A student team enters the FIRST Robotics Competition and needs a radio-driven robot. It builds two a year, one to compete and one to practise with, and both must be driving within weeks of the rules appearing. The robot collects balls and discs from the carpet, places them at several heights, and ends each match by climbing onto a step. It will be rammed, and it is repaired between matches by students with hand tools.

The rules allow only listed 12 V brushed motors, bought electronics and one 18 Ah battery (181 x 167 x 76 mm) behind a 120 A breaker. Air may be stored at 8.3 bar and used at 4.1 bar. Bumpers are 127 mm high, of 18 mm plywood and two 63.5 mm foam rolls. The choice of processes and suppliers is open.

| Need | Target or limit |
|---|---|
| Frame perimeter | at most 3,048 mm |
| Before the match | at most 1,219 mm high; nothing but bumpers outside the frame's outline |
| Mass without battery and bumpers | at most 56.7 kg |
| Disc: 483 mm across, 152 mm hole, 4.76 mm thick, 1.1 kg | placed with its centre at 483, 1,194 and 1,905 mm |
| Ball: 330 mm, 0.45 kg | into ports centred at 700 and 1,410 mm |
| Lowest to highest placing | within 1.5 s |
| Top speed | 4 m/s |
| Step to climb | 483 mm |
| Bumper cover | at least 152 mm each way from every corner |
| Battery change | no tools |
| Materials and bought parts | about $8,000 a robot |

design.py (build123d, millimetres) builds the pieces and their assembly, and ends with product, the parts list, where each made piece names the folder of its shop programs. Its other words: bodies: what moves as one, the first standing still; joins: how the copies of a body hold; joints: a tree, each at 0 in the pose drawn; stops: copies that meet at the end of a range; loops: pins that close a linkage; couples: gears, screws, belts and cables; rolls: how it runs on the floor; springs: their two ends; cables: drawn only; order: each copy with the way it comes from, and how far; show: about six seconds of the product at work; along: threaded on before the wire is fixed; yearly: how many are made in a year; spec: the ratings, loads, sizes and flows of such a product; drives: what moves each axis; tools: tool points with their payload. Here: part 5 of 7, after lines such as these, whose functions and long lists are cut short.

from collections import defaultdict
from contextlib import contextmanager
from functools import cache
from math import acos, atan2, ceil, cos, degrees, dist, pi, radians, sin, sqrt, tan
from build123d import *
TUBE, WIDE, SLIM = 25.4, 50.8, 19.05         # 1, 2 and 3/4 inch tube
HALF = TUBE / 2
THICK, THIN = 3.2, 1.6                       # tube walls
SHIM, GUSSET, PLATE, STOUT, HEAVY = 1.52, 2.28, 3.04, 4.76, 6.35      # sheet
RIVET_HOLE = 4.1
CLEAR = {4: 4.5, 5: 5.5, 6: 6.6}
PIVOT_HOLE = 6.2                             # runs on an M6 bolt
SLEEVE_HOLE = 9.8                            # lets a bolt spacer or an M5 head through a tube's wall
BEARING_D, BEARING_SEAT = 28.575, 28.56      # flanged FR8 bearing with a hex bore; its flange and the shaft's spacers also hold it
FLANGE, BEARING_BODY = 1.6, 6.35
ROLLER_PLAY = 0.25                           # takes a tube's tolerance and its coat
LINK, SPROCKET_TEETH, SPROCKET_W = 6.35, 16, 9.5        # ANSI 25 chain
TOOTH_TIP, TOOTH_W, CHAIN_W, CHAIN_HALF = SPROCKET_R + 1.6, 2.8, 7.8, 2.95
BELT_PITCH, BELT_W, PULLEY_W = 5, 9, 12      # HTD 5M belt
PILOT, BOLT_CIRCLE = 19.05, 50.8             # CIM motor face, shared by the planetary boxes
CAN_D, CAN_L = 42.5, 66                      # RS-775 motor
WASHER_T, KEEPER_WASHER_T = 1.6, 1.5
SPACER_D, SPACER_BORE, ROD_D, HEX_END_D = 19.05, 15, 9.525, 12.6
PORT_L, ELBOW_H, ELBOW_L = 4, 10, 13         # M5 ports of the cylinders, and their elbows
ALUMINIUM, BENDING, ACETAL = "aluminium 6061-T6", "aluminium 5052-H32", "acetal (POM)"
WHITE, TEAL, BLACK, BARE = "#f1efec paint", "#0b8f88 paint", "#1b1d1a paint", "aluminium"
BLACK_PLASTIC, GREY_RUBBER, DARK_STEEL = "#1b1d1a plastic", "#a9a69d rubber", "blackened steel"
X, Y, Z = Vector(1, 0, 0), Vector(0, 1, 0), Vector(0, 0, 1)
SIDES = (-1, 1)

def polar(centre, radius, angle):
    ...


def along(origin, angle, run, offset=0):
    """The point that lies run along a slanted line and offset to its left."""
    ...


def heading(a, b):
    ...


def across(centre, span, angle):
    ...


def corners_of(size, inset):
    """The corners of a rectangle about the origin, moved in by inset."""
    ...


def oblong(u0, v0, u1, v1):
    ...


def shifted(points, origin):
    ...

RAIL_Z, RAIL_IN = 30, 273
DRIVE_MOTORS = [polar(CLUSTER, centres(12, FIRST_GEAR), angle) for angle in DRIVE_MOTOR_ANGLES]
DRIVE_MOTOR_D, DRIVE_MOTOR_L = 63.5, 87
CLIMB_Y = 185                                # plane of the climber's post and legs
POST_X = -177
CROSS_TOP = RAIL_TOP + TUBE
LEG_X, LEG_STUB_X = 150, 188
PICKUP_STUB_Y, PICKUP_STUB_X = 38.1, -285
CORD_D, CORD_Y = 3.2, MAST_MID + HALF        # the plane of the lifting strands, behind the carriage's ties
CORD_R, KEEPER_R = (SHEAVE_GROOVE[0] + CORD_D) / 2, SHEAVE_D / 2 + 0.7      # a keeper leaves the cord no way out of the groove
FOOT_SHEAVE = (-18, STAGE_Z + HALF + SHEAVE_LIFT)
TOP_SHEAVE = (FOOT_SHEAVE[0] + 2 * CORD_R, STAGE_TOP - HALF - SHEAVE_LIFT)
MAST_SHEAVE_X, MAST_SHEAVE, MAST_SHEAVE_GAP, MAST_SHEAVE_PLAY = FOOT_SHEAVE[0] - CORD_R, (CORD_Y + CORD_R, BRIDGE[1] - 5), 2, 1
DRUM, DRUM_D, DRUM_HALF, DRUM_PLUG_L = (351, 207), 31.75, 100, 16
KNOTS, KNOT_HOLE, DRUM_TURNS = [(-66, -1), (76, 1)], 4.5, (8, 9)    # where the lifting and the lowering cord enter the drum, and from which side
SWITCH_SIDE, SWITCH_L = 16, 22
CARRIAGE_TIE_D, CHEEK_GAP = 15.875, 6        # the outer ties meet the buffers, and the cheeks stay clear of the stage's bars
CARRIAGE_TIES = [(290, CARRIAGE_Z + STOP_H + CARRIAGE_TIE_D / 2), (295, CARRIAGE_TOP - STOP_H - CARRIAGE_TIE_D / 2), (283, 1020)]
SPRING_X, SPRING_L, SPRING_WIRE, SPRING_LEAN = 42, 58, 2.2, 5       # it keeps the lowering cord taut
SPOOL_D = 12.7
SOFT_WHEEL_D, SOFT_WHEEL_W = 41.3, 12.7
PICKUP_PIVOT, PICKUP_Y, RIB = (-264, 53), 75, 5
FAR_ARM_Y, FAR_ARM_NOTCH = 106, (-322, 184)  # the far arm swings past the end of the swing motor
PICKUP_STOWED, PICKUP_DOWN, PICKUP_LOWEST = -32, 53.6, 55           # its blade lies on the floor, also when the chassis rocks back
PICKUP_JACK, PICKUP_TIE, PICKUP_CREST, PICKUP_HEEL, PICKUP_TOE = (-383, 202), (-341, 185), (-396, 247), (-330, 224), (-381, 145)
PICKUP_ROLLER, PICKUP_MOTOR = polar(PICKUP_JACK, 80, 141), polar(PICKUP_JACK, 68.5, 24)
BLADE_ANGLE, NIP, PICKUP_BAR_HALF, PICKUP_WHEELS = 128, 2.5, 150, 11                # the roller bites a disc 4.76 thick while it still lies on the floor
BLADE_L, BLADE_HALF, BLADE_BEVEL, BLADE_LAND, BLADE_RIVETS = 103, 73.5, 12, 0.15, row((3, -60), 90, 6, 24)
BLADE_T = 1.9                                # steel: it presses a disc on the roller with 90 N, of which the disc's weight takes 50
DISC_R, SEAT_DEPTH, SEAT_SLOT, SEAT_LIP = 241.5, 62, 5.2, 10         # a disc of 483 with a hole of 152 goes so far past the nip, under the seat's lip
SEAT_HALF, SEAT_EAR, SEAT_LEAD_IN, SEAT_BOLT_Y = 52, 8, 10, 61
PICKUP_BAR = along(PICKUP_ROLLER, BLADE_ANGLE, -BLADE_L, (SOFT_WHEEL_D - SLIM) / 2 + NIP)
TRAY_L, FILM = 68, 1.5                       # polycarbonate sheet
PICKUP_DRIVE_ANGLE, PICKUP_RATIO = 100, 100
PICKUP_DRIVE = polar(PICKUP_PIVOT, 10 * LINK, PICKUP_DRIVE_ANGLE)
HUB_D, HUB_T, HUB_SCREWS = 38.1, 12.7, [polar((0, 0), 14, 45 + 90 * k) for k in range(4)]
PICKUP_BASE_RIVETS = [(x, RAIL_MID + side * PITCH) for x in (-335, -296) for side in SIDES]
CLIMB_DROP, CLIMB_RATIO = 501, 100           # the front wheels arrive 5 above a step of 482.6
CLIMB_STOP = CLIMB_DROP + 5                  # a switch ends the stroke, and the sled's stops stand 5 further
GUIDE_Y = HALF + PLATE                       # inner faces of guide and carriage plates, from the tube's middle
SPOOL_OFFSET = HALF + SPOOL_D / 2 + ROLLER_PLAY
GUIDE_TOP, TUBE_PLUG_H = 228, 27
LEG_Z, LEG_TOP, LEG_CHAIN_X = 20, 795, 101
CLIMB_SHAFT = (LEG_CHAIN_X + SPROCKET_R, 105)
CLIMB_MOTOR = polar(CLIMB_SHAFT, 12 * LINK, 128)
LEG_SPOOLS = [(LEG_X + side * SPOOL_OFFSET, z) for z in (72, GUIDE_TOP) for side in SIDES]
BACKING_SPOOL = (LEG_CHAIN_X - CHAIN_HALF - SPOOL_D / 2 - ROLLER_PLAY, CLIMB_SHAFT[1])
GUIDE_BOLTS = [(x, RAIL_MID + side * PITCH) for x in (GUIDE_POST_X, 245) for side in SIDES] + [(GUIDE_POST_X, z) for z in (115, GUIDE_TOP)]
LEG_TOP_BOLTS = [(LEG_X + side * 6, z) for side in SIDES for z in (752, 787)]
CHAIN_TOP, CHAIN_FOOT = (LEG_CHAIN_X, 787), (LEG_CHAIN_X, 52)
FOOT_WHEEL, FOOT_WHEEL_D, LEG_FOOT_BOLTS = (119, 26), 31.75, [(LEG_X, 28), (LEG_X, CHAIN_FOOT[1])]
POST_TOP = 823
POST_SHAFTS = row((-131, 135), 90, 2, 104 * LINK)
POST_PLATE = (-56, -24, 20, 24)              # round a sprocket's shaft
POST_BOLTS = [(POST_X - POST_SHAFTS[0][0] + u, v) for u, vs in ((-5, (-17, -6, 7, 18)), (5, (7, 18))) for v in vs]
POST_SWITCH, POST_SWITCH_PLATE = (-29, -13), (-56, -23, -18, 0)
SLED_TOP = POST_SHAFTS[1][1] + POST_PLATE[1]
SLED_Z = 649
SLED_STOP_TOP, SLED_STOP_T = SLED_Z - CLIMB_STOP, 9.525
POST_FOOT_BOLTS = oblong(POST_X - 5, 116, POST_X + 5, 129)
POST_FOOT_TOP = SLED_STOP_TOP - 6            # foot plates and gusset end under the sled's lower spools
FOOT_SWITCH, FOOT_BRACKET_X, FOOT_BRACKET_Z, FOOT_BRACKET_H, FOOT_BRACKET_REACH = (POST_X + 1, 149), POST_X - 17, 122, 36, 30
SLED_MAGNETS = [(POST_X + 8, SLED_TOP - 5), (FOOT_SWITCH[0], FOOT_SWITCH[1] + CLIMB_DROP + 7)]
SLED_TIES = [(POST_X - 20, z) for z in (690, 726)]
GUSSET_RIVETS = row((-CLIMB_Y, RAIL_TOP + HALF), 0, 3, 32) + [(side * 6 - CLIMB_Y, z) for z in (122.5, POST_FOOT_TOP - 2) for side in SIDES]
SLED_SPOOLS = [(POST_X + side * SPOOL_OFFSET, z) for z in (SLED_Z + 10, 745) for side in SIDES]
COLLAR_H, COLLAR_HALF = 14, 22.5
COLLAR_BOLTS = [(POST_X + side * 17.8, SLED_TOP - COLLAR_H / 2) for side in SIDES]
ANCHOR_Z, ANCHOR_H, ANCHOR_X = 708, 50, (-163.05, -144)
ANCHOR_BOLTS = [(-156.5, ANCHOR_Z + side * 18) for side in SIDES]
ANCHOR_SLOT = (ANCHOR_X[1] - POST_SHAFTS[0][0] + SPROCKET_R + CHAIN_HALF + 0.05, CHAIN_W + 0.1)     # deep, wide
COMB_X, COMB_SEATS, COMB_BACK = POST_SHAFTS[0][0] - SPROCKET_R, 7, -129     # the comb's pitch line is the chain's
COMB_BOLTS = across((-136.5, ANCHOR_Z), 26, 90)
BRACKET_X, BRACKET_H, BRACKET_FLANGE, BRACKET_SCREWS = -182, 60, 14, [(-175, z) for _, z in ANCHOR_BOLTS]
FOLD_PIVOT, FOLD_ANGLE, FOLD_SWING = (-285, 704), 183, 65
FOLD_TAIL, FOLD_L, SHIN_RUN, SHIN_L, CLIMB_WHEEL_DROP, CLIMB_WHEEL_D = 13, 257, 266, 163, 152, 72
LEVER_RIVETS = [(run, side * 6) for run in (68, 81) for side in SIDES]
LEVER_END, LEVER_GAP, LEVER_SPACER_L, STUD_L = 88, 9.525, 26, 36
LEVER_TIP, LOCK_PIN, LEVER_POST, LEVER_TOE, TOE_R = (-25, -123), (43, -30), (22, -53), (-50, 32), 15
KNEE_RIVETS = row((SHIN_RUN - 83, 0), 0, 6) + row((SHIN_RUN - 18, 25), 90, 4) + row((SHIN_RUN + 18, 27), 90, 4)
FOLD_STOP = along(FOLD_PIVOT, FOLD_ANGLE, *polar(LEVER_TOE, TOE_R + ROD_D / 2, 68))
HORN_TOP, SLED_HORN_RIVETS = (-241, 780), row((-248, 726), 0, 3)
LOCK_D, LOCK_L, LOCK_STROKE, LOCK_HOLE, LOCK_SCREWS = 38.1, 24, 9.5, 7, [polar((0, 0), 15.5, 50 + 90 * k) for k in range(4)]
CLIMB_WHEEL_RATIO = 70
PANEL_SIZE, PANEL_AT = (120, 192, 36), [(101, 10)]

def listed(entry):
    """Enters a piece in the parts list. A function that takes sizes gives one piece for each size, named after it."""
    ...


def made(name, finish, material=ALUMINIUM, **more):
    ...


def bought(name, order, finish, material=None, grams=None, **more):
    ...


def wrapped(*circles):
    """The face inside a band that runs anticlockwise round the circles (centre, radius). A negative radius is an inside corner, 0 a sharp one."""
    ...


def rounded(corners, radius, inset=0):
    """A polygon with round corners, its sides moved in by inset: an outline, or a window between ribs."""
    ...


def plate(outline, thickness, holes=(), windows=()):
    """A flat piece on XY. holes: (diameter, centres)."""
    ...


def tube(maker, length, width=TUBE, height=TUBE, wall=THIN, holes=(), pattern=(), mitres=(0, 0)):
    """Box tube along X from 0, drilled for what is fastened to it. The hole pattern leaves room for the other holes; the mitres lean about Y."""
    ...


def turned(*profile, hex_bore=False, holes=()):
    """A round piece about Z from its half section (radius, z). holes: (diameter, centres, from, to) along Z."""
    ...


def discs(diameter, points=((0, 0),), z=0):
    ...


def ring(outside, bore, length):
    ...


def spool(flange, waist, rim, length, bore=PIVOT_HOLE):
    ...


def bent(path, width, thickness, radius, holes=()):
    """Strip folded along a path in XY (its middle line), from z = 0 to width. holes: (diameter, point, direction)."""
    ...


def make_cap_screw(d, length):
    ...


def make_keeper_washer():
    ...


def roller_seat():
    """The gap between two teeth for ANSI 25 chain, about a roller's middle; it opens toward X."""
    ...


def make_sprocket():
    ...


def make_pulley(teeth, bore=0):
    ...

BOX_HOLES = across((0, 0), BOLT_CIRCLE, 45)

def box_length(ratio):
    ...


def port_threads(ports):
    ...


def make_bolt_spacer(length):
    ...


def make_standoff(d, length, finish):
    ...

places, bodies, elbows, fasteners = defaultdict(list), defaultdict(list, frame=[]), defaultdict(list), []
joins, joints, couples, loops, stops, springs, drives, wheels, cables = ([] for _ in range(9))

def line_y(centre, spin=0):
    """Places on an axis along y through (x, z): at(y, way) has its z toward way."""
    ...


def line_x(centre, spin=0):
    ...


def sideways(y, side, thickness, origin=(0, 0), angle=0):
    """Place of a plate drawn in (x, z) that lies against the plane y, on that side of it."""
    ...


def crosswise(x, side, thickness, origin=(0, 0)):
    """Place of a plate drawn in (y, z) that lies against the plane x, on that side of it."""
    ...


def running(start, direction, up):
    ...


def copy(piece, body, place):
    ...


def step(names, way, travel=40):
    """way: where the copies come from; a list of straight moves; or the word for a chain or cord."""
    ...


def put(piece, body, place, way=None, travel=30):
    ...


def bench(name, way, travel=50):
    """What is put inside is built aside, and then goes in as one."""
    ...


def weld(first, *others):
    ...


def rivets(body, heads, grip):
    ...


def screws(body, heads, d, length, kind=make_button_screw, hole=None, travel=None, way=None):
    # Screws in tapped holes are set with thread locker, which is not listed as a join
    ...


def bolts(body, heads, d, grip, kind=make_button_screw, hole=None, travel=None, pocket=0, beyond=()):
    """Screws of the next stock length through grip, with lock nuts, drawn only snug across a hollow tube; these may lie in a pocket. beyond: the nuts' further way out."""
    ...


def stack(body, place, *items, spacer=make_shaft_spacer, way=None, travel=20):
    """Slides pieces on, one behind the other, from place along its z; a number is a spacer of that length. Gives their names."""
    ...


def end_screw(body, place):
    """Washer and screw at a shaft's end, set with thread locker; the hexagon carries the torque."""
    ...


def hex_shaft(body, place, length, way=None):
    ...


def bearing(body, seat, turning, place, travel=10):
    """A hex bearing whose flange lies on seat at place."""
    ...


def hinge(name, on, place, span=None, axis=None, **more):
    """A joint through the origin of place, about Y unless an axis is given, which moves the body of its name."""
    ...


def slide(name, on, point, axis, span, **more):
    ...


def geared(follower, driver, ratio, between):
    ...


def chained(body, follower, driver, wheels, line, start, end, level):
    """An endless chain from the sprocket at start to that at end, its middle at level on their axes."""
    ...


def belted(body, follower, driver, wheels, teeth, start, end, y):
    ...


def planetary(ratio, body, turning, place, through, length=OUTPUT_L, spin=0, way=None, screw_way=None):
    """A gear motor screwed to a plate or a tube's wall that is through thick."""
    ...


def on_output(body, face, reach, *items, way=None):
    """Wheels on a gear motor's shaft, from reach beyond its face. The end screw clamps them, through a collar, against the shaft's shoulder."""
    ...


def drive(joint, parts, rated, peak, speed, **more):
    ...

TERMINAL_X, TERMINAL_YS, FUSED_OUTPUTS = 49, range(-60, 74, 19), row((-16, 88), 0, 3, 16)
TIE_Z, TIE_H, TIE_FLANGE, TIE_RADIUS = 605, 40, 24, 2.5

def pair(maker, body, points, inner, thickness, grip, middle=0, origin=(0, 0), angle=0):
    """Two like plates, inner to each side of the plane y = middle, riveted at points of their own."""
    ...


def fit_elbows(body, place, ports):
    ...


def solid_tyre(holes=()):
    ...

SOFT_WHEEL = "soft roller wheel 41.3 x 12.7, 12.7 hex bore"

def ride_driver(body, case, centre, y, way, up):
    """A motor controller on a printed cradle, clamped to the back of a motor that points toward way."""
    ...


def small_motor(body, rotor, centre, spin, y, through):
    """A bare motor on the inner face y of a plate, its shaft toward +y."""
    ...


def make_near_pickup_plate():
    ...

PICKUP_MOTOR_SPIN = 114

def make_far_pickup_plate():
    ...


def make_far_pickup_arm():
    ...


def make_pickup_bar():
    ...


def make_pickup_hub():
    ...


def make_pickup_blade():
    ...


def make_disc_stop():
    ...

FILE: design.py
@listed(made("Disc seat", "white plastic", "PETG"))
def make_disc_seat():
    """It fills the gap between blade and tray: x runs from the bar's middle toward the nip, z from the blade. Its curved stop centres a disc, and its lip holds the rim down."""
    back, stop = SLIM / 2, BLADE_L - SEAT_DEPTH
    lip = stop + SEAT_LIP
    with BuildPart() as part:
        with BuildSketch(Plane.XZ):
            Polygon((back, 0), (lip, 0), (lip, SEAT_SLOT), (lip + SEAT_LEAD_IN, SEAT_SLOT + SEAT_LEAD_IN / 2), (lip + SEAT_LEAD_IN, SLIM), (back, SLIM), align=None)
        extrude(amount=SEAT_HALF, both=True)
        with Locations((back + SEAT_EAR / 2, 0, SLIM / 2)):
            Box(SEAT_EAR, 2 * (SEAT_BOLT_Y + SEAT_EAR), SLIM)
        extrude(discs(2 * DISC_R, [(stop + DISC_R, 0)]), amount=SEAT_SLOT, mode=Mode.SUBTRACT)
        extrude(Plane.YZ * discs(CLEAR[4], across((0, SLIM / 2), 2 * SEAT_BOLT_Y, 0)), amount=back + SEAT_EAR, mode=Mode.SUBTRACT)
    return part.part


@listed(bought("Pickup wheel", f"{SOFT_WHEEL}, grey", GREY_RUBBER, "TPU", width=SOFT_WHEEL_W))
def make_pickup_wheel():
    return solid_tyre()


@listed(bought("Pickup centre wheel", f"{SOFT_WHEEL}, black", "#3a3a34 rubber", "TPU", width=SOFT_WHEEL_W))
def make_pickup_centre_wheel():
    return solid_tyre()


@listed(made("Pickup base plate", BARE))
def make_pickup_base_plate():
    outline = wrapped((PICKUP_BASE_RIVETS[1], 8), (PICKUP_BASE_RIVETS[0], 8), (PICKUP_PIVOT, 19), (PICKUP_BASE_RIVETS[3], 8))
    return plate(outline, HEAVY, [(RIVET_HOLE, PICKUP_BASE_RIVETS), (BEARING_SEAT, [PICKUP_PIVOT])])


@listed(made("Pickup drive plate", BARE))
def make_pickup_drive_plate():
    lugs = across(PICKUP_DRIVE, BOLT_CIRCLE, PICKUP_DRIVE_ANGLE - 90)
    outline = wrapped((PICKUP_BASE_RIVETS[1], 8), (PICKUP_BASE_RIVETS[0], 8), (PICKUP_PIVOT, 19), (lugs[0], 7), (PICKUP_DRIVE, 20), (lugs[1], 7))
    return plate(outline, HEAVY, [(RIVET_HOLE, PICKUP_BASE_RIVETS), (BEARING_SEAT, [PICKUP_PIVOT]), (PILOT + 0.3, [PICKUP_DRIVE]), (CLEAR[5], lugs)])


def build_pickup_head():
    """The welded arms, with blade, seat and roller; gives the roller's motor."""
    body, outer = "pickup", PICKUP_Y + PLATE
    jack, roller, tie = (line_y(p) for p in (PICKUP_JACK, PICKUP_ROLLER, PICKUP_TIE))
    run, under = (Vector(cos(radians(BLADE_ANGLE + turn)), 0, sin(radians(BLADE_ANGLE + turn))) for turn in (0, 90))
    middle, start, inner = Vector(PICKUP_BAR[0], 0, PICKUP_BAR[1]), outer + FLANGE, outer - BEARING_BODY
    bar = put(make_pickup_bar.name(), body, running(middle - Y * PICKUP_BAR_HALF, Y, under))
    plates = [put(maker.name(), body, sideways(s * PICKUP_Y, s, PLATE), s * Y, 80) for s, maker in zip(SIDES, (make_near_pickup_plate, make_far_pickup_plate))]
    weld(bar, *plates, put(make_far_pickup_arm.name(), body, sideways(FAR_ARM_Y, 1, PLATE), Y, 50))
    put(make_standoff.name(ROD_D, 2 * PICKUP_Y, BLACK), body, tie(-PICKUP_Y, 1), X)
    stack(body, tie(outer, 1), FAR_ARM_Y - outer, spacer=make_bolt_spacer, way=-Z)
    seat = Plane(middle + under * SLIM / 2, run, -under).location
    put(make_disc_seat.name(), body, seat, run)
    bolts(body, [seat * line_x((s * SEAT_BOLT_Y, SLIM / 2))(SLIM / 2 + SEAT_EAR, 1) for s in SIDES], 4, SEAT_EAR + SLIM)
    for s, housing_plate, maker, thickness, arm, screw in zip(SIDES, plates, (make_disc_stop, make_pickup_blade), (FILM, BLADE_T), (PICKUP_Y, FAR_ARM_Y), (12, 45)):
        screws(body, [tie(s * (arm + PLATE), s)], 5, screw)
        face = middle + under * s * (SLIM / 2 + thickness)
        put(maker.name(), body, Plane(face + under * thickness * (s < 0), run, -under).location, s * under, 8)
        rivets(body, [Plane(face, run, s * under).location * Pos(*p) for p in BLADE_RIVETS], thickness + THIN)
        put(make_pickup_hub.name(), body, line_y(PICKUP_PIVOT)(s * (arm + PLATE), s))
        screws(body, [line_y(p)(s * arm, -s) for p in shifted(HUB_SCREWS, PICKUP_PIVOT)], 4, 12)
        bearing(body, housing_plate, "pickup jackshaft", jack(s * outer, s))
        bearing(body, housing_plate, "pickup roller", roller(s * outer, s))
    parts = small_motor(body, "pickup motor", PICKUP_MOTOR, PICKUP_MOTOR_SPIN, PICKUP_Y, PLATE)
    pinion = put(make_pulley.name(12, 5), "pickup motor", line_y(PICKUP_MOTOR)(start, 1), [Y * 13.8, Z * 40])
    joins.append([pinion, parts[1], "press"])
    spare, tyres = inner - PICKUP_WHEELS * SOFT_WHEEL_W / 2, [make_pickup_wheel.name()] * (PICKUP_WHEELS // 2)
    stack("pickup roller", roller(-inner, 1), spare, *tyres, make_pickup_centre_wheel.name(), *tyres, spare, way=Z)
    pulleys = {}
    for name, line, first in (("pickup jackshaft", jack, make_pulley.name(30)), ("pickup roller", roller, PULLEY_W)):
        pulleys[name] = stack(name, line(start, 1), first, make_pulley.name(18), way=Z, travel=40)
        hex_shaft(name, line(-start, 1), 2 * start + 2 * PULLEY_W, -Y)
        end_screw(name, line(-start, -1))
        end_screw(name, line(start + 2 * PULLEY_W, 1))
        hinge(name, body, line(outer, 1))
    belted(body, "pickup motor", "pickup jackshaft", [pinion, pulleys["pickup jackshaft"][0]], (30, 12), PICKUP_JACK, PICKUP_MOTOR, start + PULLEY_W / 2)
    belted(body, "pickup jackshaft", "pickup roller", [pulleys["pickup jackshaft"][1], pulleys["pickup roller"][1]], (18, 18), PICKUP_ROLLER, PICKUP_JACK, start + 1.5 * PULLEY_W)
    return parts


def fit_pickup():
    """Its pivot shaft is too long to go in between the rails, so it is built on the bench with its base plates, and riveted in as one."""
    body, base, pivot = "pickup", PICKUP_STUB_Y + HALF, line_y(PICKUP_PIVOT)
    output, flange = line_y(PICKUP_DRIVE, PICKUP_DRIVE_ANGLE - 135), base + HEAVY + FLANGE
    chain_out, ends = flange + SPROCKET_W, [arm + PLATE + HUB_T for arm in (PICKUP_Y, FAR_ARM_Y)]
    with bench("pickup", Z, 100):
        parts = build_pickup_head()
        for s, arm, reach in zip(SIDES, (PICKUP_Y, FAR_ARM_Y), (chain_out, flange)):
            stack(body, pivot(s * arm, -s), arm - reach)
        with bench("pickup drive", X, 110):
            bearing("frame", put(make_pickup_drive_plate.name(), "frame", sideways(-base, -1, HEAVY)), body, pivot(-base - HEAVY, -1))
            swing = planetary(PICKUP_RATIO, "frame", "pickup swing motor", output(-base, -1), HEAVY, chain_out - base)
            _, driver = on_output("pickup swing motor", output(-base, -1), HEAVY + FLANGE, make_sprocket.name())
            end_screw("pickup swing motor", output(-chain_out, -1))
        with bench("pickup base", -Z, 60):
            bearing("frame", put(make_pickup_base_plate.name(), "frame", sideways(base, 1, HEAVY)), body, pivot(base + HEAVY, 1))
        driven, = stack(body, pivot(-flange, -1), make_sprocket.name(), way=-Z, travel=45)
        hex_shaft(body, pivot(-ends[0], 1), sum(ends))
        for s, end in zip(SIDES, ends):
            end_screw(body, pivot(s * end, s))
        chained("frame", "pickup swing motor", body, [driver, driven], line_y, PICKUP_PIVOT, PICKUP_DRIVE, SPROCKET_W / 2 - chain_out)
    for s in SIDES:
        rivets("frame", [line_y(p)(s * (base + HEAVY), s) for p in PICKUP_BASE_RIVETS], HEAVY + THICK)
    hinge(body, "frame", pivot(base + HEAVY, 1), [PICKUP_STOWED, PICKUP_LOWEST], -Y)
    hinge("pickup swing motor", "frame", output(-base, 1))
    drive(body, swing, 12.5, 43, 1120)           # at 30 A and at 100 A, as is the roller
    drive("pickup roller", parts, 0.37, 1.3, 44900)


# ---------------------------------------------------------------- climber
GUIDE_SPOOL_L = 2 * GUIDE_Y - 0.3
GUIDE_SPOOL_RIM = (GUIDE_SPOOL_L - TUBE) / 2 - ROLLER_PLAY
TRANSFER_Y = -155                            # outer face of the sprockets between cross shaft and post


@listed(made("Guide spool", BLACK_PLASTIC, ACETAL))
def make_guide_spool():
    return spool(19, SPOOL_D, GUIDE_SPOOL_RIM, GUIDE_SPOOL_L)


@listed(made("Post", WHITE))
def make_post():
    return tube(make_post, POST_TOP - CROSS_TOP, wall=THICK)


@listed(made("Leg", WHITE))
def make_leg():
    return tube(make_leg, LEG_TOP - LEG_Z)


@listed(made("Guide shim", TEAL))
def make_guide_shim():
    return plate(wrapped(*[(GUIDE_BOLTS[k], 8) for k in (0, 2, 3)], (shifted([(16, 16)], GUIDE_BOLTS[1])[0], -8), (GUIDE_BOLTS[-1], 8)), PLATE, [(CLEAR[5], GUIDE_BOLTS)])


def guide_plate(lobes, holes):
    low_front, _, high_front, _ = LEG_SPOOLS
    outline = wrapped((low_front, 9), ((178, 52), -9), (GUIDE_BOLTS[0], 8), (GUIDE_BOLTS[2], 8), (GUIDE_BOLTS[3], 8), (GUIDE_BOLTS[-1], 10), (high_front, 9), *lobes, (BACKING_SPOOL, 9))
    windows = [rounded(oblong(142, 125, 180, 185), 8)]
    return plate(outline, PLATE, [(CLEAR[5], GUIDE_BOLTS), (6.1, LEG_SPOOLS + [BACKING_SPOOL]), (BEARING_SEAT, [CLIMB_SHAFT]), *holes], windows)


@listed(made("Leg guide plate", TEAL))
def make_leg_guide_plate():
    return guide_plate([], [])


@listed(made("Climb motor plate", TEAL))
def make_climb_motor_plate():
    lugs = shifted(BOX_HOLES, CLIMB_MOTOR)
    return guide_plate([(CLIMB_MOTOR, 24), (lugs[1], 7)], [(PILOT + 0.3, [CLIMB_MOTOR]), (CLEAR[5], lugs)])


@listed(made("Leg head plate", TEAL))
def make_leg_head_plate():
    outline = wrapped((LEG_TOP_BOLTS[0], 6), (LEG_TOP_BOLTS[2], 6), (LEG_TOP_BOLTS[3], 6), (CHAIN_TOP, 7))
    return plate(outline, GUSSET, [(CLEAR[4], LEG_TOP_BOLTS), (6.1, [CHAIN_TOP])])


@listed(made("Leg foot plate", TEAL))
def make_leg_foot_plate():
    outline = wrapped((FOOT_WHEEL, 8), (LEG_FOOT_BOLTS[0], 7), (LEG_FOOT_BOLTS[1], 7), (CHAIN_FOOT, 7))
    return plate(outline, GUSSET, [(CLEAR[5], LEG_FOOT_BOLTS), (6.1, [CHAIN_FOOT, FOOT_WHEEL])])


@listed(made("Foot wheel", BLACK_PLASTIC, ACETAL))
def make_foot_wheel():
    return ring(FOOT_WHEEL_D, PIVOT_HOLE, TUBE - 0.6)


@listed(bought("Leg chain", "roller chain ANSI 25, 108 links, with end eye and screw tensioner", "#2c2d25 paint", "steel C45", 150))
def make_leg_chain():
    foot, top = (0, CHAIN_FOOT[1]), (0, CHAIN_TOP[1])
    pins = [(0, CLIMB_SHAFT[1] + k * LINK) for k in range(-7, 101)]
    with BuildPart() as part:
        extrude(wrapped((foot, CHAIN_HALF), (top, CHAIN_HALF)), amount=CHAIN_W / 2, both=True)
        extrude(discs(11, [foot, top]), amount=HALF, both=True)
        with Locations((0, top[1] - 22, 0)):
            Box(20, 17, 20)
        extrude(discs(PIVOT_HOLE - 0.1, [foot, top]), amount=HALF, both=True, mode=Mode.SUBTRACT)
        with BuildSketch() as gaps:      # between the rollers; the side plates are drawn as one band
            add(rounded(oblong(-4, pins[0][1], 4, pins[-1][1]), 0))
            add(discs(3.3, pins), mode=Mode.SUBTRACT)
        extrude(gaps.sketch, amount=TOOTH_W / 2 + 0.2, both=True, mode=Mode.SUBTRACT)
    return part.part


@listed(made("Post plate", TEAL))
def make_post_plate():
    return plate(rounded(oblong(*POST_PLATE), 5), PLATE, [(BEARING_SEAT, [(0, 0)]), (CLEAR[4], POST_BOLTS)])


@listed(made("Post foot plate", TEAL))
def make_post_foot_plate():
    front, bottom = POST_X - HALF + 4, CROSS_TOP + 8        # its lower edge clears the post's weld
    outline = wrapped(((front, bottom), 4), ((POST_SHAFTS[0][0], bottom), 4), (POST_SHAFTS[0], 20), ((POST_X + SPOOL_OFFSET - 3, POST_FOOT_TOP + 10), -10), ((front, POST_FOOT_TOP - 4), 4))
    return plate(outline, PLATE, [(BEARING_SEAT, POST_SHAFTS[:1]), (CLEAR[4], POST_FOOT_BOLTS)])


@listed(made("Sled stop", BARE))
def make_sled_stop():
    """Flat bar that stands on the cross tube; a sled plate's lower edge meets its top."""
    return plate(rounded(oblong(POST_X - HALF, CROSS_TOP, POST_X + HALF, SLED_STOP_TOP), 0), SLED_STOP_T, [(CLEAR[4], POST_FOOT_BOLTS)])


FOOT_BRACKET_PATH = [(POST_X + HALF, -GUSSET / 2), (FOOT_BRACKET_X, -GUSSET / 2), (FOOT_BRACKET_X, -FOOT_BRACKET_REACH)]


@listed(made("Foot switch bracket", BARE, BENDING))
def make_foot_switch_bracket():
    return bent(FOOT_BRACKET_PATH, FOOT_BRACKET_H, GUSSET, TIE_RADIUS, [(CLEAR[4], (x, -GUSSET / 2, z - FOOT_BRACKET_Z), Y) for x, z in POST_FOOT_BOLTS[2:]])


@listed(made("Post gusset", TEAL))
def make_post_gusset():
    first, _, last, *_, outer, inner = GUSSET_RIVETS
    return plate(wrapped(((outer[0], first[1]), 6), (last, 6), (inner, 6), (outer, 6)), GUSSET, [(RIVET_HOLE, GUSSET_RIVETS)])


def tube_plug(wall, bolt_holes):
    """It closes a tube's top, and keeps the bolts from crushing the tube. bolt_holes: (x, z) from the middle of that top."""
    side = TUBE - 2 * wall - 0.3
    with BuildPart() as part:
        extrude(rounded(corners_of((side, side), 0), 1), amount=TUBE_PLUG_H, dir=-Z)
        Box(10, 4, 6, mode=Mode.SUBTRACT)
        extrude(Plane.XZ * discs(CLEAR[4], [hole for hole in bolt_holes if hole[1] > -TUBE_PLUG_H]), amount=HALF, both=True, mode=Mode.SUBTRACT)
    return part.part


@listed(made("Post plug", "white plastic", "PETG"))
def make_post_plug():
    return tube_plug(THICK, shifted(POST_BOLTS, (POST_SHAFTS[1][0] - POST_X, POST_SHAFTS[1][1] - POST_TOP)))


@listed(made("Leg plug", "white plastic", "PETG"))
def make_leg_plug():
    return tube_plug(THIN, shifted(LEG_TOP_BOLTS, (-LEG_X, -LEG_TOP)))


@listed(made("Post switch plate", BARE))
def make_post_switch_plate():
    return plate(rounded(oblong(*POST_SWITCH_PLATE), 4), SHIM, [(CLEAR[4], POST_BOLTS[:2])])


def on_fold(point):
    return along(FOLD_PIVOT, FOLD_ANGLE, *point)


LOCKED = along(FOLD_PIVOT, FOLD_ANGLE + FOLD_SWING, *LOCK_PIN)      # where the pin holds the folded arm
# On its stops the sled straddles a drive motor, and its plates and the lever are cut away round it
MOTOR_BAY, MOTOR_BAY_R = polar(DRIVE_MOTORS[1], CLIMB_STOP, 90), DRIVE_MOTOR_D / 2 + 2.5


@listed(made("Sled plate", TEAL))
def make_sled_plate():
    back, front = ANCHOR_X[1] - 4, POST_X - SPOOL_OFFSET - 6
    outline = wrapped((SLED_SPOOLS[1], SLED_SPOOLS[1][1] - SLED_Z), ((back, ANCHOR_Z - ANCHOR_H / 2), 4), ((back, SLED_TOP - 4), 4), ((front, SLED_TOP - 4), 4), ((front - 10, 740), -6),
                      (FOLD_PIVOT, 27), (LOCKED, 8.5), (MOTOR_BAY, -MOTOR_BAY_R), (FOLD_STOP, FOLD_STOP[1] - SLED_Z))
    holes = [(6.1, SLED_SPOOLS + [FOLD_PIVOT, FOLD_STOP]), (CLEAR[4], COLLAR_BOLTS + ANCHOR_BOLTS + SLED_TIES), (4, BRACKET_SCREWS), (RIVET_HOLE, SLED_HORN_RIVETS), (LOCK_HOLE, [LOCKED])]
    return plate(outline, PLATE, holes)


@listed(made("Sled collar", "#3fb5ad plastic", "PETG"))
def make_sled_collar():
    with BuildPart() as part:
        Box(2 * COLLAR_HALF, COLLAR_H, 2 * GUIDE_Y)
        Box(TUBE + 0.8, COLLAR_H, TUBE + 0.8, mode=Mode.SUBTRACT)
        with Locations(*[(x - POST_X, 0) for x, _ in COLLAR_BOLTS]):
            Hole(CLEAR[4] / 2)
    return part.part


@listed(made("Chain anchor", BARE))
def make_chain_anchor():
    left, right = ANCHOR_X
    with BuildPart() as part:        # the floor of its slot keeps the chain on the comb
        with Locations(((left + right) / 2, ANCHOR_Z, 0)):
            Box(right - left, ANCHOR_H, 2 * GUIDE_Y)
        with Locations((right, ANCHOR_Z, 0)):
            Box(2 * ANCHOR_SLOT[0], ANCHOR_H, ANCHOR_SLOT[1], mode=Mode.SUBTRACT)
        with Locations(*ANCHOR_BOLTS):
            Hole(CLEAR[4] / 2)
    return part.part


@listed(made("Chain comb", BARE))
def make_chain_comb():
    """A rack of sprocket teeth, which stand between the rollers of the post's chain and tie the sled to it."""
    half = (COMB_SEATS + 1) * LINK / 2 - 2.5
    with BuildPart() as part:
        with BuildSketch():
            add(rounded(oblong(POST_SHAFTS[0][0] - TOOTH_TIP, ANCHOR_Z - half, COMB_BACK, ANCHOR_Z + half), 0))
            with Locations(*[Pos(COMB_X, ANCHOR_Z + (k - (COMB_SEATS - 1) / 2) * LINK) * Rot(0, 0, 180) for k in range(COMB_SEATS)]):
                add(roller_seat(), mode=Mode.SUBTRACT)
            add(discs(CLEAR[5], COMB_BOLTS), mode=Mode.SUBTRACT)
        extrude(amount=GUSSET)
    return part.part


BRACKET_PATH = [(side * (BRACKET_H - GUSSET) / 2, v) for side, v in ((-1, BRACKET_FLANGE), (-1, GUSSET / 2), (1, GUSSET / 2), (1, BRACKET_FLANGE))]


@listed(made("Comb bracket", BARE, BENDING))
def make_comb_bracket():
    holes = [(d, (z - ANCHOR_Z, GUSSET / 2, x - BRACKET_X), Y) for d, points in ((CLEAR[4], ANCHOR_BOLTS + BRACKET_SCREWS), (CLEAR[5], COMB_BOLTS)) for x, z in points]
    return bent(BRACKET_PATH, COMB_BACK - BRACKET_X, GUSSET, TIE_RADIUS, holes)


@listed(made("Sled horn", BARE))
def make_sled_horn():
    first, _, last = SLED_HORN_RIVETS
    return plate(wrapped((first, 6.5), (last, 6.5), (HORN_TOP, 6.5)), SHIM, [(RIVET_HOLE, SLED_HORN_RIVETS), (CLEAR[5], [HORN_TOP])], [rounded([(-248, 735), (-226, 735), (-240, 770)], 2)])


@listed(made("Fold arm", WHITE))
def make_fold_arm():
    return tube(make_fold_arm, FOLD_TAIL + FOLD_L)


@listed(made("Shin tube", WHITE))
def make_shin_tube():
    return tube(make_shin_tube, SHIN_L, TUBE, WIDE, holes=[(wall, CLIMB_WHEEL_DROP - HALF, 0, PILOT + 0.3) for wall in ("+y", "-y")])


@listed(made("Knee gusset", TEAL))
def make_knee_gusset():
    outline = wrapped((KNEE_RIVETS[0], 6.5), (KNEE_RIVETS[5], 6.5), (KNEE_RIVETS[10], 6.5), (KNEE_RIVETS[13], 6.5), (KNEE_RIVETS[9], 6.5))
    return plate(outline, GUSSET, [(RIVET_HOLE, KNEE_RIVETS)], [rounded(shifted([(-75, 7), (-25, 7), (-25, 56)], (SHIN_RUN, 0)), 1.5)])


@listed(made("Lever spacer", BARE))
def make_lever_spacer():
    return plate(rounded(oblong(LEVER_END - LEVER_SPACER_L, -HALF, LEVER_END, HALF), 0), LEVER_GAP, [(RIVET_HOLE, LEVER_RIVETS)])

LEVER_BAY = polar((0, 0), dist(FOLD_PIVOT, MOTOR_BAY), heading(FOLD_PIVOT, MOTOR_BAY) - FOLD_ANGLE)
LEVER_FOOT = [((LEVER_END - 4, -8), 5), ((LEVER_END - 4, 8), 5), (LEVER_BAY, -MOTOR_BAY_R), (LEVER_TOE, TOE_R)]      # the toe stands on the sled's stop while the arm carries the robot


@listed(made("Fold lever", BARE))
def make_fold_lever():
    outline = wrapped(*LEVER_FOOT, ((2, -33), -20), (LEVER_TIP, 11))
    holes = [(RIVET_HOLE, LEVER_RIVETS), (PIVOT_HOLE, [(0, 0)]), (CLEAR[6], [LEVER_TIP, LOCK_PIN]), (4, shifted(LOCK_SCREWS, LOCK_PIN)), (CLEAR[5], [LEVER_POST])]
    return plate(outline, STOUT, holes)


@listed(made("Fold cheek", BARE))
def make_fold_cheek():
    return plate(wrapped(*LEVER_FOOT, ((0, 0), 14)), PLATE, [(RIVET_HOLE, LEVER_RIVETS), (PIVOT_HOLE, [(0, 0)])])


LOCK, LOCK_PIN_L = f"flat air cylinder, 19 bore, {LOCK_STROKE} stroke, 6.35 rod", 20.5
LOCK_PORTS = [Plane((*polar((0, 0), LOCK_D / 2, -85), z), (*polar((0, 0), 1, -175), 0), (*polar((0, 0), 1, -85), 0)) for z in (5.5, LOCK_L - 4)]


@listed(bought("Lock cylinder", LOCK, BARE, ALUMINIUM, 60, threads=port_threads(LOCK_PORTS)))
def make_lock_cylinder():
    r = LOCK_D / 2
    with BuildPart() as part:
        add(turned((3.2, 0), (r, 0), (r, 9), (r - 0.8, 9), (r - 0.8, LOCK_L - 8), (r, LOCK_L - 8), (r, LOCK_L), (0, LOCK_L), (0, LOCK_PIN_L), (3.2, LOCK_PIN_L), holes=[(4.2, LOCK_SCREWS, 0, LOCK_L)]))
        for port in LOCK_PORTS:
            extrude(port * discs(5), amount=-PORT_L - 1, mode=Mode.SUBTRACT)
    return part.part


@listed(bought("Lock pin", LOCK, "chrome", "stainless steel 304"))
def make_lock_pin():
    return turned((0, -4), (2.6, -4), (3.17, -3.4), (3.17, LOCK_PIN_L), (0, LOCK_PIN_L))


POST_R = ROD_D / 2


@listed(bought("Latex loop", "latex spring tubing 5 x 2.5, tied in a loop of three turns, 70 N as fitted, 125 N folded", "#24241f rubber", "rubber NR"))
def make_latex_loop():
    ends = [(0, 0), (dist(HORN_TOP, on_fold(LEVER_POST)), 0)]
    with BuildPart() as part:
        extrude(wrapped(*[(p, POST_R + 6) for p in ends]), amount=11, both=True)
        extrude(wrapped(*[(p, POST_R) for p in ends]), amount=11, both=True, mode=Mode.SUBTRACT)
        fillet(part.faces().filter_by(Plane.XY).edges(), 2.5)
    return part.part


@listed(bought("Climb wheel", f"traction wheel {CLIMB_WHEEL_D} x 22, 12.7 hex bore, grey", "#b5b4ad rubber", "TPU", width=22))
def make_climb_wheel():
    r = CLIMB_WHEEL_D / 2
    return turned((0, 0), (11, 0), (13, 5), (r - 10, 5), (r - 9, 0), (r - 2, 0), (r, 2), (r, 20), (r - 2, 22), (r - 9, 22), (r - 10, 17), (13, 17), (11, 22), (0, 22), hex_bore=True)


@listed(bought("Magnet switch", "magnetic limit switch, 5 V 10 mA, self-adhesive", BLACK_PLASTIC, "ABS"))
def make_magnet_switch():
    with BuildPart() as part:
        extrude(rounded(corners_of((SWITCH_SIDE, SWITCH_SIDE), 0), 2), amount=SWITCH_L, dir=Z)
    return part.part


@listed(bought("Magnet", "neodymium disc magnet 8 x 3", "nickel", "mild steel S235"))
def make_magnet():
    return turned((0, 0), (4, 0), (4, 3), (0, 3))


def spools(body, points, middle, tube_x):
    for point in points:
        put(make_guide_spool.name(), body, line_y(point)(middle - GUIDE_SPOOL_L / 2, 1), X if point[0] > tube_x else -X, 6)


def spool_bolts(body, points, middle, out, travel=None):
    bolts(body, [line_y(p)(middle + out * (GUIDE_Y + PLATE), out) for p in points], 6, 2 * (GUIDE_Y + PLATE), hole=6.1, travel=travel)


CHAIN_FEED = SPROCKET_TEETH * LINK / 360     # mm for each degree of a sprocket


def fit_legs():
    shaft, outer, inner = line_y(CLIMB_SHAFT, 180), GUIDE_Y + PLATE, GUIDE_Y + PLATE - BEARING_BODY
    for s in SIDES:
        middle, leg = s * CLIMB_Y, "near leg" if s < 0 else "far leg"
        with bench(leg, Z):
            put(make_leg.name(), leg, running((LEG_X, middle, LEG_Z), Z, X))
            pair(make_leg_foot_plate, leg, [], HALF, GUSSET, 0, middle)
            bolts(leg, [line_y(p)(middle - s * (HALF + GUSSET), -s) for p in LEG_FOOT_BOLTS], 5, TUBE + 2 * GUSSET)
            put(make_leg_plug.name(), leg, Pos(LEG_X, middle, LEG_TOP))
            pair(make_leg_head_plate, leg, [], HALF, GUSSET, 0, middle)
            bolts(leg, [line_y(p)(middle + s * (HALF + GUSSET), s) for p in LEG_TOP_BOLTS], 4, TUBE + 2 * GUSSET, make_cap_screw)
            pinion = put(make_sprocket.name(), "climb shaft", shaft(middle - SPROCKET_W / 2, 1), -X)
            chain = put(make_leg_chain.name(), leg, line_y((LEG_CHAIN_X, 0))(middle, -1), -X)
            put(make_foot_wheel.name(), f"{leg} wheel", line_y(FOOT_WHEEL)(middle - HALF + 0.3, 1), -Z)
            bolts(leg, [line_y(p)(middle - s * (HALF + GUSSET), -s) for p in (CHAIN_TOP, CHAIN_FOOT, FOOT_WHEEL)], 6, TUBE + 2 * GUSSET, hole=6.1)
            spools("frame", LEG_SPOOLS + [BACKING_SPOOL], middle, LEG_X)
        pair(make_guide_shim, "frame", [], HALF, PLATE, 0, middle)
        for out in SIDES:
            stack("climb shaft", shaft(middle + out * SPROCKET_W / 2, out), inner - SPROCKET_W / 2)
            seat = put((make_climb_motor_plate if s == out == -1 else make_leg_guide_plate).name(), "frame", sideways(middle + out * GUIDE_Y, out, PLATE), out * Y, 20)
            bearing("frame", seat, "climb shaft", shaft(middle + out * outer, out))
        bolts("frame", [line_y(p)(middle - s * outer, -s) for p in GUIDE_BOLTS], 5, 2 * outer)
        spool_bolts("frame", LEG_SPOOLS, middle, -s, 55)
        spool_bolts("frame", [BACKING_SPOOL], middle, s)
        slide(leg, "frame", (LEG_X, middle, CLIMB_SHAFT[1]), Z, [-CLIMB_STOP, 0])      # the cross shaft ties it to the sled, and so to the sled's stops
        hinge(f"{leg} wheel", leg, line_y(FOOT_WHEEL)(middle, 1))
        geared(*(("climb shaft", leg, 1 / CHAIN_FEED, [pinion, chain]) if s < 0 else (leg, "climb shaft", CHAIN_FEED, [chain, pinion])))
    face, gap = CLIMB_Y - outer - FLANGE, 4
    _, transfer, _ = stack("climb shaft", shaft(-face, 1), TRANSFER_Y + face, make_sprocket.name(), face - TRANSFER_Y - SPROCKET_W, way=[Z * 60, -X * 60, Z * 450])
    start = CLIMB_Y + outer + FLANGE
    end = start + gap + SPROCKET_W
    hex_shaft("climb shaft", shaft(start, -1), start + end)
    _, driven = stack("climb shaft", shaft(-start, -1), gap, make_sprocket.name())
    end_screw("climb shaft", shaft(start, 1))
    end_screw("climb shaft", shaft(-end, -1))
    output = line_y(CLIMB_MOTOR)
    parts = planetary(CLIMB_RATIO, "frame", "climb motor", output(-CLIMB_Y - GUIDE_Y, -1), PLATE, end - CLIMB_Y - GUIDE_Y, way=[Y * 22, Z * 150])
    _, driver = on_output("climb motor", output(-CLIMB_Y - GUIDE_Y, -1), PLATE + FLANGE + gap, make_sprocket.name())
    end_screw("climb motor", output(-end, -1))
    chained("frame", "climb motor", "climb shaft", [driver, driven], line_y, CLIMB_SHAFT, CLIMB_MOTOR, SPROCKET_W / 2 - end)
    hinge("climb shaft", "frame", shaft(start, 1))
    hinge("climb motor", "frame", output(-end, 1))
    drive("near leg", parts, 1040, 2600, 315)    # at 40 A and at 100 A; legs and sled share it
    return transfer


def build_sled():
    body, arm, middle, outer = "sled", "fold arm", -CLIMB_Y, GUIDE_Y + PLATE
    run, down = (Vector(cos(radians(FOLD_ANGLE + turn)), 0, sin(radians(FOLD_ANGLE + turn))) for turn in (0, 90))
    root = Vector(FOLD_PIVOT[0], middle, FOLD_PIVOT[1])
    put(make_sled_collar.name(), body, line_y((POST_X, SLED_TOP - COLLAR_H / 2))(middle, -1))
    near_plate, _ = pair(make_sled_plate, body, [], GUIDE_Y, PLATE, 0, middle)
    joins.extend([put(make_magnet.name(), body, line_y(p)(middle - outer, -1)), near_plate, "glue"] for p in SLED_MAGNETS)
    pair(make_sled_horn, body, SLED_HORN_RIVETS, outer, SHIM, SHIM + PLATE, middle)
    put(make_chain_anchor.name(), body, line_y((0, 0))(middle, -1), X)
    for s in SIDES:
        put(make_comb_bracket.name(), body, Plane((BRACKET_X, middle + s * outer, ANCHOR_Z), -s * Z, X).location, s * Y)
        screws(body, [line_y(p)(middle + s * (outer + GUSSET), s) for p in BRACKET_SCREWS], 4, 6)
    comb = put(make_chain_comb.name(), body, line_y((0, 0))(middle + GUSSET / 2, -1), X)
    for s in SIDES:
        for bolt in COMB_BOLTS:
            stack(body, line_y(bolt)(middle + s * GUSSET / 2, s), outer - GUSSET / 2, spacer=make_bolt_spacer, way=X)
    for points, d, half in ((COLLAR_BOLTS, 4, outer), (ANCHOR_BOLTS, 4, outer + GUSSET), (COMB_BOLTS, 5, outer + GUSSET)):
        bolts(body, [line_y(p)(middle - half, -1) for p in points], d, 2 * half, make_cap_screw)
    for tie in SLED_TIES:
        stack(body, line_y(tie)(middle - GUIDE_Y, 1), 2 * GUIDE_Y, spacer=make_bolt_spacer, way=-X, travel=10)
    bolts(body, [line_y(p)(middle - outer, -1) for p in SLED_TIES], 4, 2 * outer)
    spools(body, SLED_SPOOLS, middle, POST_X)
    spool_bolts(body, SLED_SPOOLS, middle, -1)
    cheek = HALF + LEVER_GAP
    with bench("fold arm", -X, 80):
        put(make_fold_arm.name(), arm, running(root - run * FOLD_TAIL, run, down))
        put(make_shin_tube.name(), arm, running(root + run * SHIN_RUN + down * HALF, down, run), down)
        pair(make_knee_gusset, arm, KNEE_RIVETS, HALF, GUSSET, GUSSET + THIN, middle, FOLD_PIVOT, FOLD_ANGLE)
        pair(make_lever_spacer, arm, [], HALF, LEVER_GAP, 0, middle, FOLD_PIVOT, FOLD_ANGLE)
        for s, maker, thickness in zip(SIDES, (make_fold_lever, make_fold_cheek), (STOUT, PLATE)):
            put(maker.name(), arm, sideways(middle + s * cheek, s, thickness, FOLD_PIVOT, FOLD_ANGLE), s * Y)
            rivets(arm, [line_y(on_fold(p))(middle + s * (cheek + thickness), s) for p in LEVER_RIVETS], thickness + LEVER_GAP + THIN)
        lock = line_y(on_fold(LOCK_PIN), FOLD_ANGLE)(middle - cheek - STOUT, -1)
        latch = [copy(make_lock_cylinder.name(), arm, lock), copy(make_lock_pin.name(), "arm lock", lock)]
        step(latch, -Y)
        screws(arm, [lock * Pos(*p, LOCK_L) for p in LOCK_SCREWS], 4, 30, make_cap_screw)
        fit_elbows(arm, lock, LOCK_PORTS)
        axle, centre = line_y(on_fold((SHIN_RUN, CLIMB_WHEEL_DROP)), FOLD_ANGLE), on_fold((SHIN_RUN, CLIMB_WHEEL_DROP))
        parts = planetary(CLIMB_WHEEL_RATIO, arm, "climb wheel", axle(middle - HALF, 1), THIN, TUBE + 4 + 22, screw_way=[Y * 40])
        fasteners.extend((axle(middle + HALF, 1) * Pos(*p), THIN, SLEEVE_HOLE) for p in BOX_HOLES)
        ride_driver(arm, parts[0], centre, middle - HALF - box_length(CLIMB_WHEEL_RATIO) - CAN_L, 1, 85)
        on_output("climb wheel", axle(middle - HALF, 1), TUBE + 4, make_climb_wheel.name(), way=[Y * 55])
        end_screw("climb wheel", axle(middle + HALF + 4 + 22, 1))
    for s in SIDES:
        stack(body, line_y(FOLD_PIVOT)(middle + s * outer, s), 3.3, spacer=make_bolt_spacer, way=Z, travel=60)
    bolts(body, [line_y(FOLD_PIVOT)(middle - cheek - STOUT - 0.1, -1)], 6, 2 * (cheek + 0.1) + STOUT + PLATE, hole=PIVOT_HOLE)
    rest, reach = line_y(FOLD_STOP), 8.5
    stack(body, rest(middle - GUIDE_Y, 1), 2 * GUIDE_Y, spacer=make_bolt_spacer, way=-Z)
    stop, _ = (stack(body, rest(middle + s * outer, s), reach, spacer=make_bolt_spacer)[0] for s in SIDES)
    bolts(body, [rest(middle - outer - reach, -1)], 6, 2 * (outer + reach), hole=6.1)
    hook = on_fold(LEVER_POST)
    with bench("fold spring", Z):
        put(make_latex_loop.name(), body, line_y(HORN_TOP, heading(HORN_TOP, hook))(middle, 1))
        put(make_standoff.name(ROD_D, STUD_L, BARE), arm, line_y(hook)(middle - cheek, 1), travel=40)
        stud_end = line_y(hook)(middle - cheek + STUD_L, 1)
        put(make_keeper_washer.name(), arm, stud_end, travel=5)       # wider than the loop, which can't walk off its stud
        screws(arm, [stud_end * Pos(0, 0, KEEPER_WASHER_T)], 5, 12)
        stack(body, line_y(HORN_TOP)(middle - outer, 1), 2 * outer, spacer=make_bolt_spacer, travel=40)
    screws(arm, [line_y(hook)(middle - cheek - STOUT, -1)], 5, 12)
    bolts(body, [line_y(HORN_TOP)(middle - outer - SHIM, -1)], 5, 2 * (outer + SHIM))
    springs.append({"copy": "Latex loop-1", "from": [body, [HORN_TOP[0], middle, HORN_TOP[1]]], "to": [arm, [hook[0], middle, hook[1]]]})
    hinge(arm, body, line_y(FOLD_PIVOT)(middle, 1), [0, FOLD_SWING], -Y)
    stops.append({"joint": arm, "at": 0, "between": ["Fold lever-1", stop]})
    slide("arm lock", arm, lock.position, Y, [0, LOCK_STROKE])
    hinge("climb wheel", arm, axle(middle - HALF, 1))
    drive("arm lock", latch, 103, 116, 100)      # 19 bore at 4.1 bar, pulling and pushing; the latex presses the pin sideways with 85 N, and 60 N draw it
    drive("climb wheel", parts, 11.7, 30, 1600)  # at 40 A and at 100 A
    return comb


def fit_post_gusset():
    put(make_post_gusset.name(), "frame", crosswise(POST_X - HALF, -1, GUSSET), -X, 20)
    rivets("frame", [line_x(p)(POST_X - HALF - GUSSET, -1) for p in GUSSET_RIVETS], GUSSET + THICK)


def fit_post_foot(middle, outer):
    plates = pair(make_post_foot_plate, "frame", [], HALF, PLATE, 0, middle)
    pair(make_sled_stop, "frame", [], outer, SLED_STOP_T, 0, middle)
    half = outer + SLED_STOP_T
    bracket = put(make_foot_switch_bracket.name(), "frame", Pos(0, middle - half, FOOT_BRACKET_Z), -Y)
    for points, more in ((POST_FOOT_BOLTS[:2], 0), (POST_FOOT_BOLTS[2:], GUSSET)):
        bolts("frame", [line_y(p)(middle - half - more, -1) for p in points], 4, 2 * half + more, make_cap_screw)
    joins.append([put(make_magnet_switch.name(), "frame", line_y(FOOT_SWITCH)(middle - half - GUSSET, -1)), bracket, "glue"])
    return plates


def fit_post_head(middle, outer):
    centre = POST_SHAFTS[1]
    put(make_post_plug.name(), "frame", Pos(POST_X, middle, POST_TOP))
    plates = pair(make_post_plate, "frame", [], HALF, PLATE, 0, middle, centre)
    switch_plate = put(make_post_switch_plate.name(), "frame", sideways(middle - outer, -1, SHIM, centre), -Y)
    for points, more in ((POST_BOLTS[:2], SHIM), (POST_BOLTS[2:], 0)):
        bolts("frame", [line_y(p)(middle - outer - more, -1) for p in shifted(points, centre)], 4, 2 * outer + more, make_cap_screw)
    joins.append([put(make_magnet_switch.name(), "frame", line_y(shifted([POST_SWITCH], centre)[0])(middle - outer - SHIM, -1)), switch_plate, "glue"])
    return plates


def fit_post(transfer):
    middle, outer = -CLIMB_Y, HALF + PLATE
    inner, sprockets = outer - BEARING_BODY, []
    for name, centre, fit_plates in zip(("post drive shaft", "post idler shaft"), POST_SHAFTS, (fit_post_foot, fit_post_head)):
        line = line_y(centre)
        if sprockets:
            with bench("sled", Z, 200):
                comb = build_sled()
        plates = fit_plates(middle, outer)
        for s, seat in zip(SIDES, plates):
            bearing("frame", seat, name, line(middle + s * outer, s))
        first = middle - outer - FLANGE
        last = middle + outer + FLANGE if sprockets else TRANSFER_Y + SPROCKET_W
        sprockets.append(stack(name, line(middle - inner, 1), inner - SPROCKET_W / 2, make_sprocket.name(), inner - SPROCKET_W / 2, way=X)[1])
        hex_shaft(name, line(first, 1), last - first)
        if len(sprockets) == 1:
            _, driven = stack(name, line(middle + outer + FLANGE, 1), TRANSFER_Y - middle - outer - FLANGE, make_sprocket.name(), travel=30)
        end_screw(name, line(first, -1))
        end_screw(name, line(last, 1))
        hinge(name, "frame", line(middle - outer, 1))
    chained("frame", "post drive shaft", "climb shaft", [driven, transfer], line_y, CLIMB_SHAFT, POST_SHAFTS[0], TRANSFER_Y + SPROCKET_W / 2)
    chain = chained("frame", "post idler shaft", "post drive shaft", sprockets[::-1], line_y, *POST_SHAFTS, middle)
    slide("sled", "frame", (POST_X, middle, ANCHOR_Z), Z, [-CLIMB_STOP, 0])
    couples.append({"follows": "sled", "drive": "post drive shaft", "ratio": CHAIN_FEED, "between": [comb, sprockets[0]], "belt": chain})
    stops.extend([{"joint": "sled", "at": 0, "between": ["Sled collar-1", plates[0]]}, {"joint": "sled", "at": -CLIMB_STOP, "between": ["Sled plate-1", "Sled stop-1"]}])


# ---------------------------------------------------------------- cords, leads and hoses
RED, DARK, SLEEVE, HOSE, CORD = "#e2452c rubber", "#1c1c1a rubber", "#e6e8f0 fabric", "#5fc9c4 plastic", "#2a2a22 fabric"
SIGNAL, ETHERNET = "#d8c63a rubber", "#3b62b5 rubber"


def cable(d, finish, *route, shift=(0, 0, 0)):
    """A cable through points; a body's name among them says who carries the points after it."""
    body, points = "frame", []
    for item in route:
        if isinstance(item, str):
            body = item
        else:
            points.append((body, Vector(item) + Vector(shift)))
    legs = [(b - a).normalized() for (_, a), (_, b) in zip(points, points[1:])]
    ways = [(come + go).normalized() for come, go in zip(legs[:1] + legs, legs + legs[-1:])]
    cables.append({"d": d, "finish": finish, "through": [[body, list(point), list(way)] for (body, point), way in zip(points, ways)]})


def leads(*route, d=3.6, apart=Y):
    for side, finish in zip(SIDES, (RED, DARK)):
        cable(d, finish, *route, shift=apart * side * d / 2)


def feed(power, bus, *route):
    """To a driver that rides on its motor: leads from the panel, and beside them the CAN pair, out and back in one sheath."""
    leads(*power, *route)
    cable(3, SIGNAL, *bus, *[item if isinstance(item, str) else Vector(item) + Y * 5.2 for item in route])


def plug(body, start, end):
    """Keyed plugs and sockets side by side, where an arm or the head comes off; drawn as one round body."""
    cable(15, BLACK_PLASTIC, body, start, end, shift=Y * 1.5)


def tie_last(*numbers):
    """Cable ties round the bundle laid last, at those of its points."""
    bundle = cables[-1]
    for body, point, way in (bundle["through"][k] for k in numbers):
        cable(2.5, BLACK_PLASTIC, body, *[Plane(point, z_dir=way).from_local_coords(polar((0, 0), bundle["d"] / 2 + 0.5, angle)) for angle in range(0, 361, 45)])


def terminals(ratio):
    """How far a gear motor's terminals reach behind its face."""
    return box_length(ratio) + CAN_L + 6


def at_y(point, y):
    return point[0], y, point[1]


def hose_end(body, port):
    """The straight run of a hose into an elbow."""
    return [body, *[(elbows[body][port] * Pos(run, 0, ELBOW_H)).position for run in (ELBOW_L + 10, ELBOW_L)]]


def on_panel(x, y, high=6):
    return PANEL_AT[0][0] + x, PANEL_AT[0][1] + y, RAIL_Z + PANEL_SIZE[2] + high


# The panel's branches, one for each load, as (row, place in it). The first four of a row have 40 A breakers.
BRANCHES = {"near drive 1": (-1, 0), "near drive 2": (-1, 1), "climb": (-1, 2), "climb wheel": (-1, 3), "pickup swing": (-1, 4), "pickup roller": (-1, 5), "claw": (-1, 6),
            "lift 1": (1, 0), "lift 2": (1, 1), "far drive 2": (1, 2), "far drive 1": (1, 3), "intake": (1, 4), "cameras": (1, 7)}
ON_THE_PAN = ("near drive 1", "near drive 2", "climb", "pickup swing", "pickup roller", "lift 1", "lift 2", "far drive 2", "far drive 1")      # the order of the drivers
NEAR_LANE, FAR_LANE, GUTTER = -40, 179, -159     # y of the ways past the battery, and x of that along the motor drivers


def branch(load):
    """The terminal of a load, and the point above it."""
    side, k = BRANCHES[load]
    return on_panel(side * TERMINAL_X, TERMINAL_YS[k]), on_panel(side * (TERMINAL_X + 6), TERMINAL_YS[k], 16)


def fused(k):
    x, y = FUSED_OUTPUTS[k]
    return on_panel(x, y), on_panel(x, y + 8, 14)


def past_battery(load, z):
    """From a load's terminal along a lane to the gutter: the near lane for the near row, and round the panel's far end for the other."""
    terminal, above = branch(load)
    if BRANCHES[load][0] < 0:
        return [terminal, above, (38, NEAR_LANE + 4, 86), (22, NEAR_LANE, z + 6), (0, NEAR_LANE, z), (-135, NEAR_LANE, z), (GUTTER + 4, NEAR_LANE + 2, z)]
    return [terminal, above, (146, above[1] + 16, z + 16), (146, 96, z + 16), (136, 124, z + 4), (62, 140, z), (40, 166, z + 4), (14, FAR_LANE, z), (-135, FAR_LANE, z), (GUTTER + 4, FAR_LANE - 6, z)]


def rig_elevator():
    """Both cords are knotted inside the drum, and wind toward its middle. The lifting strands run in the planes of their sheaves."""
    drum_r, tie_r = (DRUM_D + CORD_D) / 2, (CARRIAGE_TIE_D + CORD_D) / 2

    def wound(knot, turns):
        x, side = knot
        points = [(x - side * CORD_D * k / 8, *polar(DRUM, drum_r, 90 - 90 * side + 45 * k * side)) for k in range(8 * turns + 1)]
        return ["drum", *points[:-1], "frame", points[-1]]

    def strands(*runs):
        """Joins arcs by straight runs."""
        route = list(runs[0])
        for body, first, *rest in runs[1:]:
            last = Vector(route[-1])
            way = (Vector(first) - last).normalized() * 3
            route += [last + way, body, Vector(first) - way, first, *rest]
        return route
    lifting, lowering = map(wound, KNOTS, DRUM_TURNS)
    over_bridge = [(MAST_SHEAVE_X, *polar(MAST_SHEAVE, CORD_R, angle)) for angle in range(0, 181, 45)]
    under_foot = [at_y(polar(FOOT_SHEAVE, CORD_R, angle), CORD_Y) for angle in range(180, 361, 45)]
    over_top = [at_y(polar(TOP_SHEAVE, CORD_R, angle), CORD_Y) for angle in range(180, -1, -45)]
    round_tie = [(TOP_SHEAVE[0] + CORD_R + angle / 110, *polar(CARRIAGE_TIES[0], tie_r, -angle)) for angle in range(0, 721, 45)]
    cable(CORD_D, CORD, *strands(lifting, ["frame", *over_bridge], ["stage", *under_foot], ["stage", *over_top], ["carriage", *round_tie]))
    eye = (SPRING_X, *polar(CARRIAGE_TIES[1], SPRING_L + tie_r + SPRING_WIRE, SPRING_LEAN - 90))
    cable(CORD_D, CORD, *strands(lowering, ["carriage", eye]))
    # Its tail goes on, slack, to the tie: it takes over when the winch pulls down and the spring has given 15.
    cable(CORD_D, CORD, "carriage", eye, (SPRING_X + 5, 316, 1076), (SPRING_X + 12, 322, 1104), *[(SPRING_X + 12.5, *polar(CARRIAGE_TIES[1], tie_r, angle)) for angle in range(0, 316, 45)])
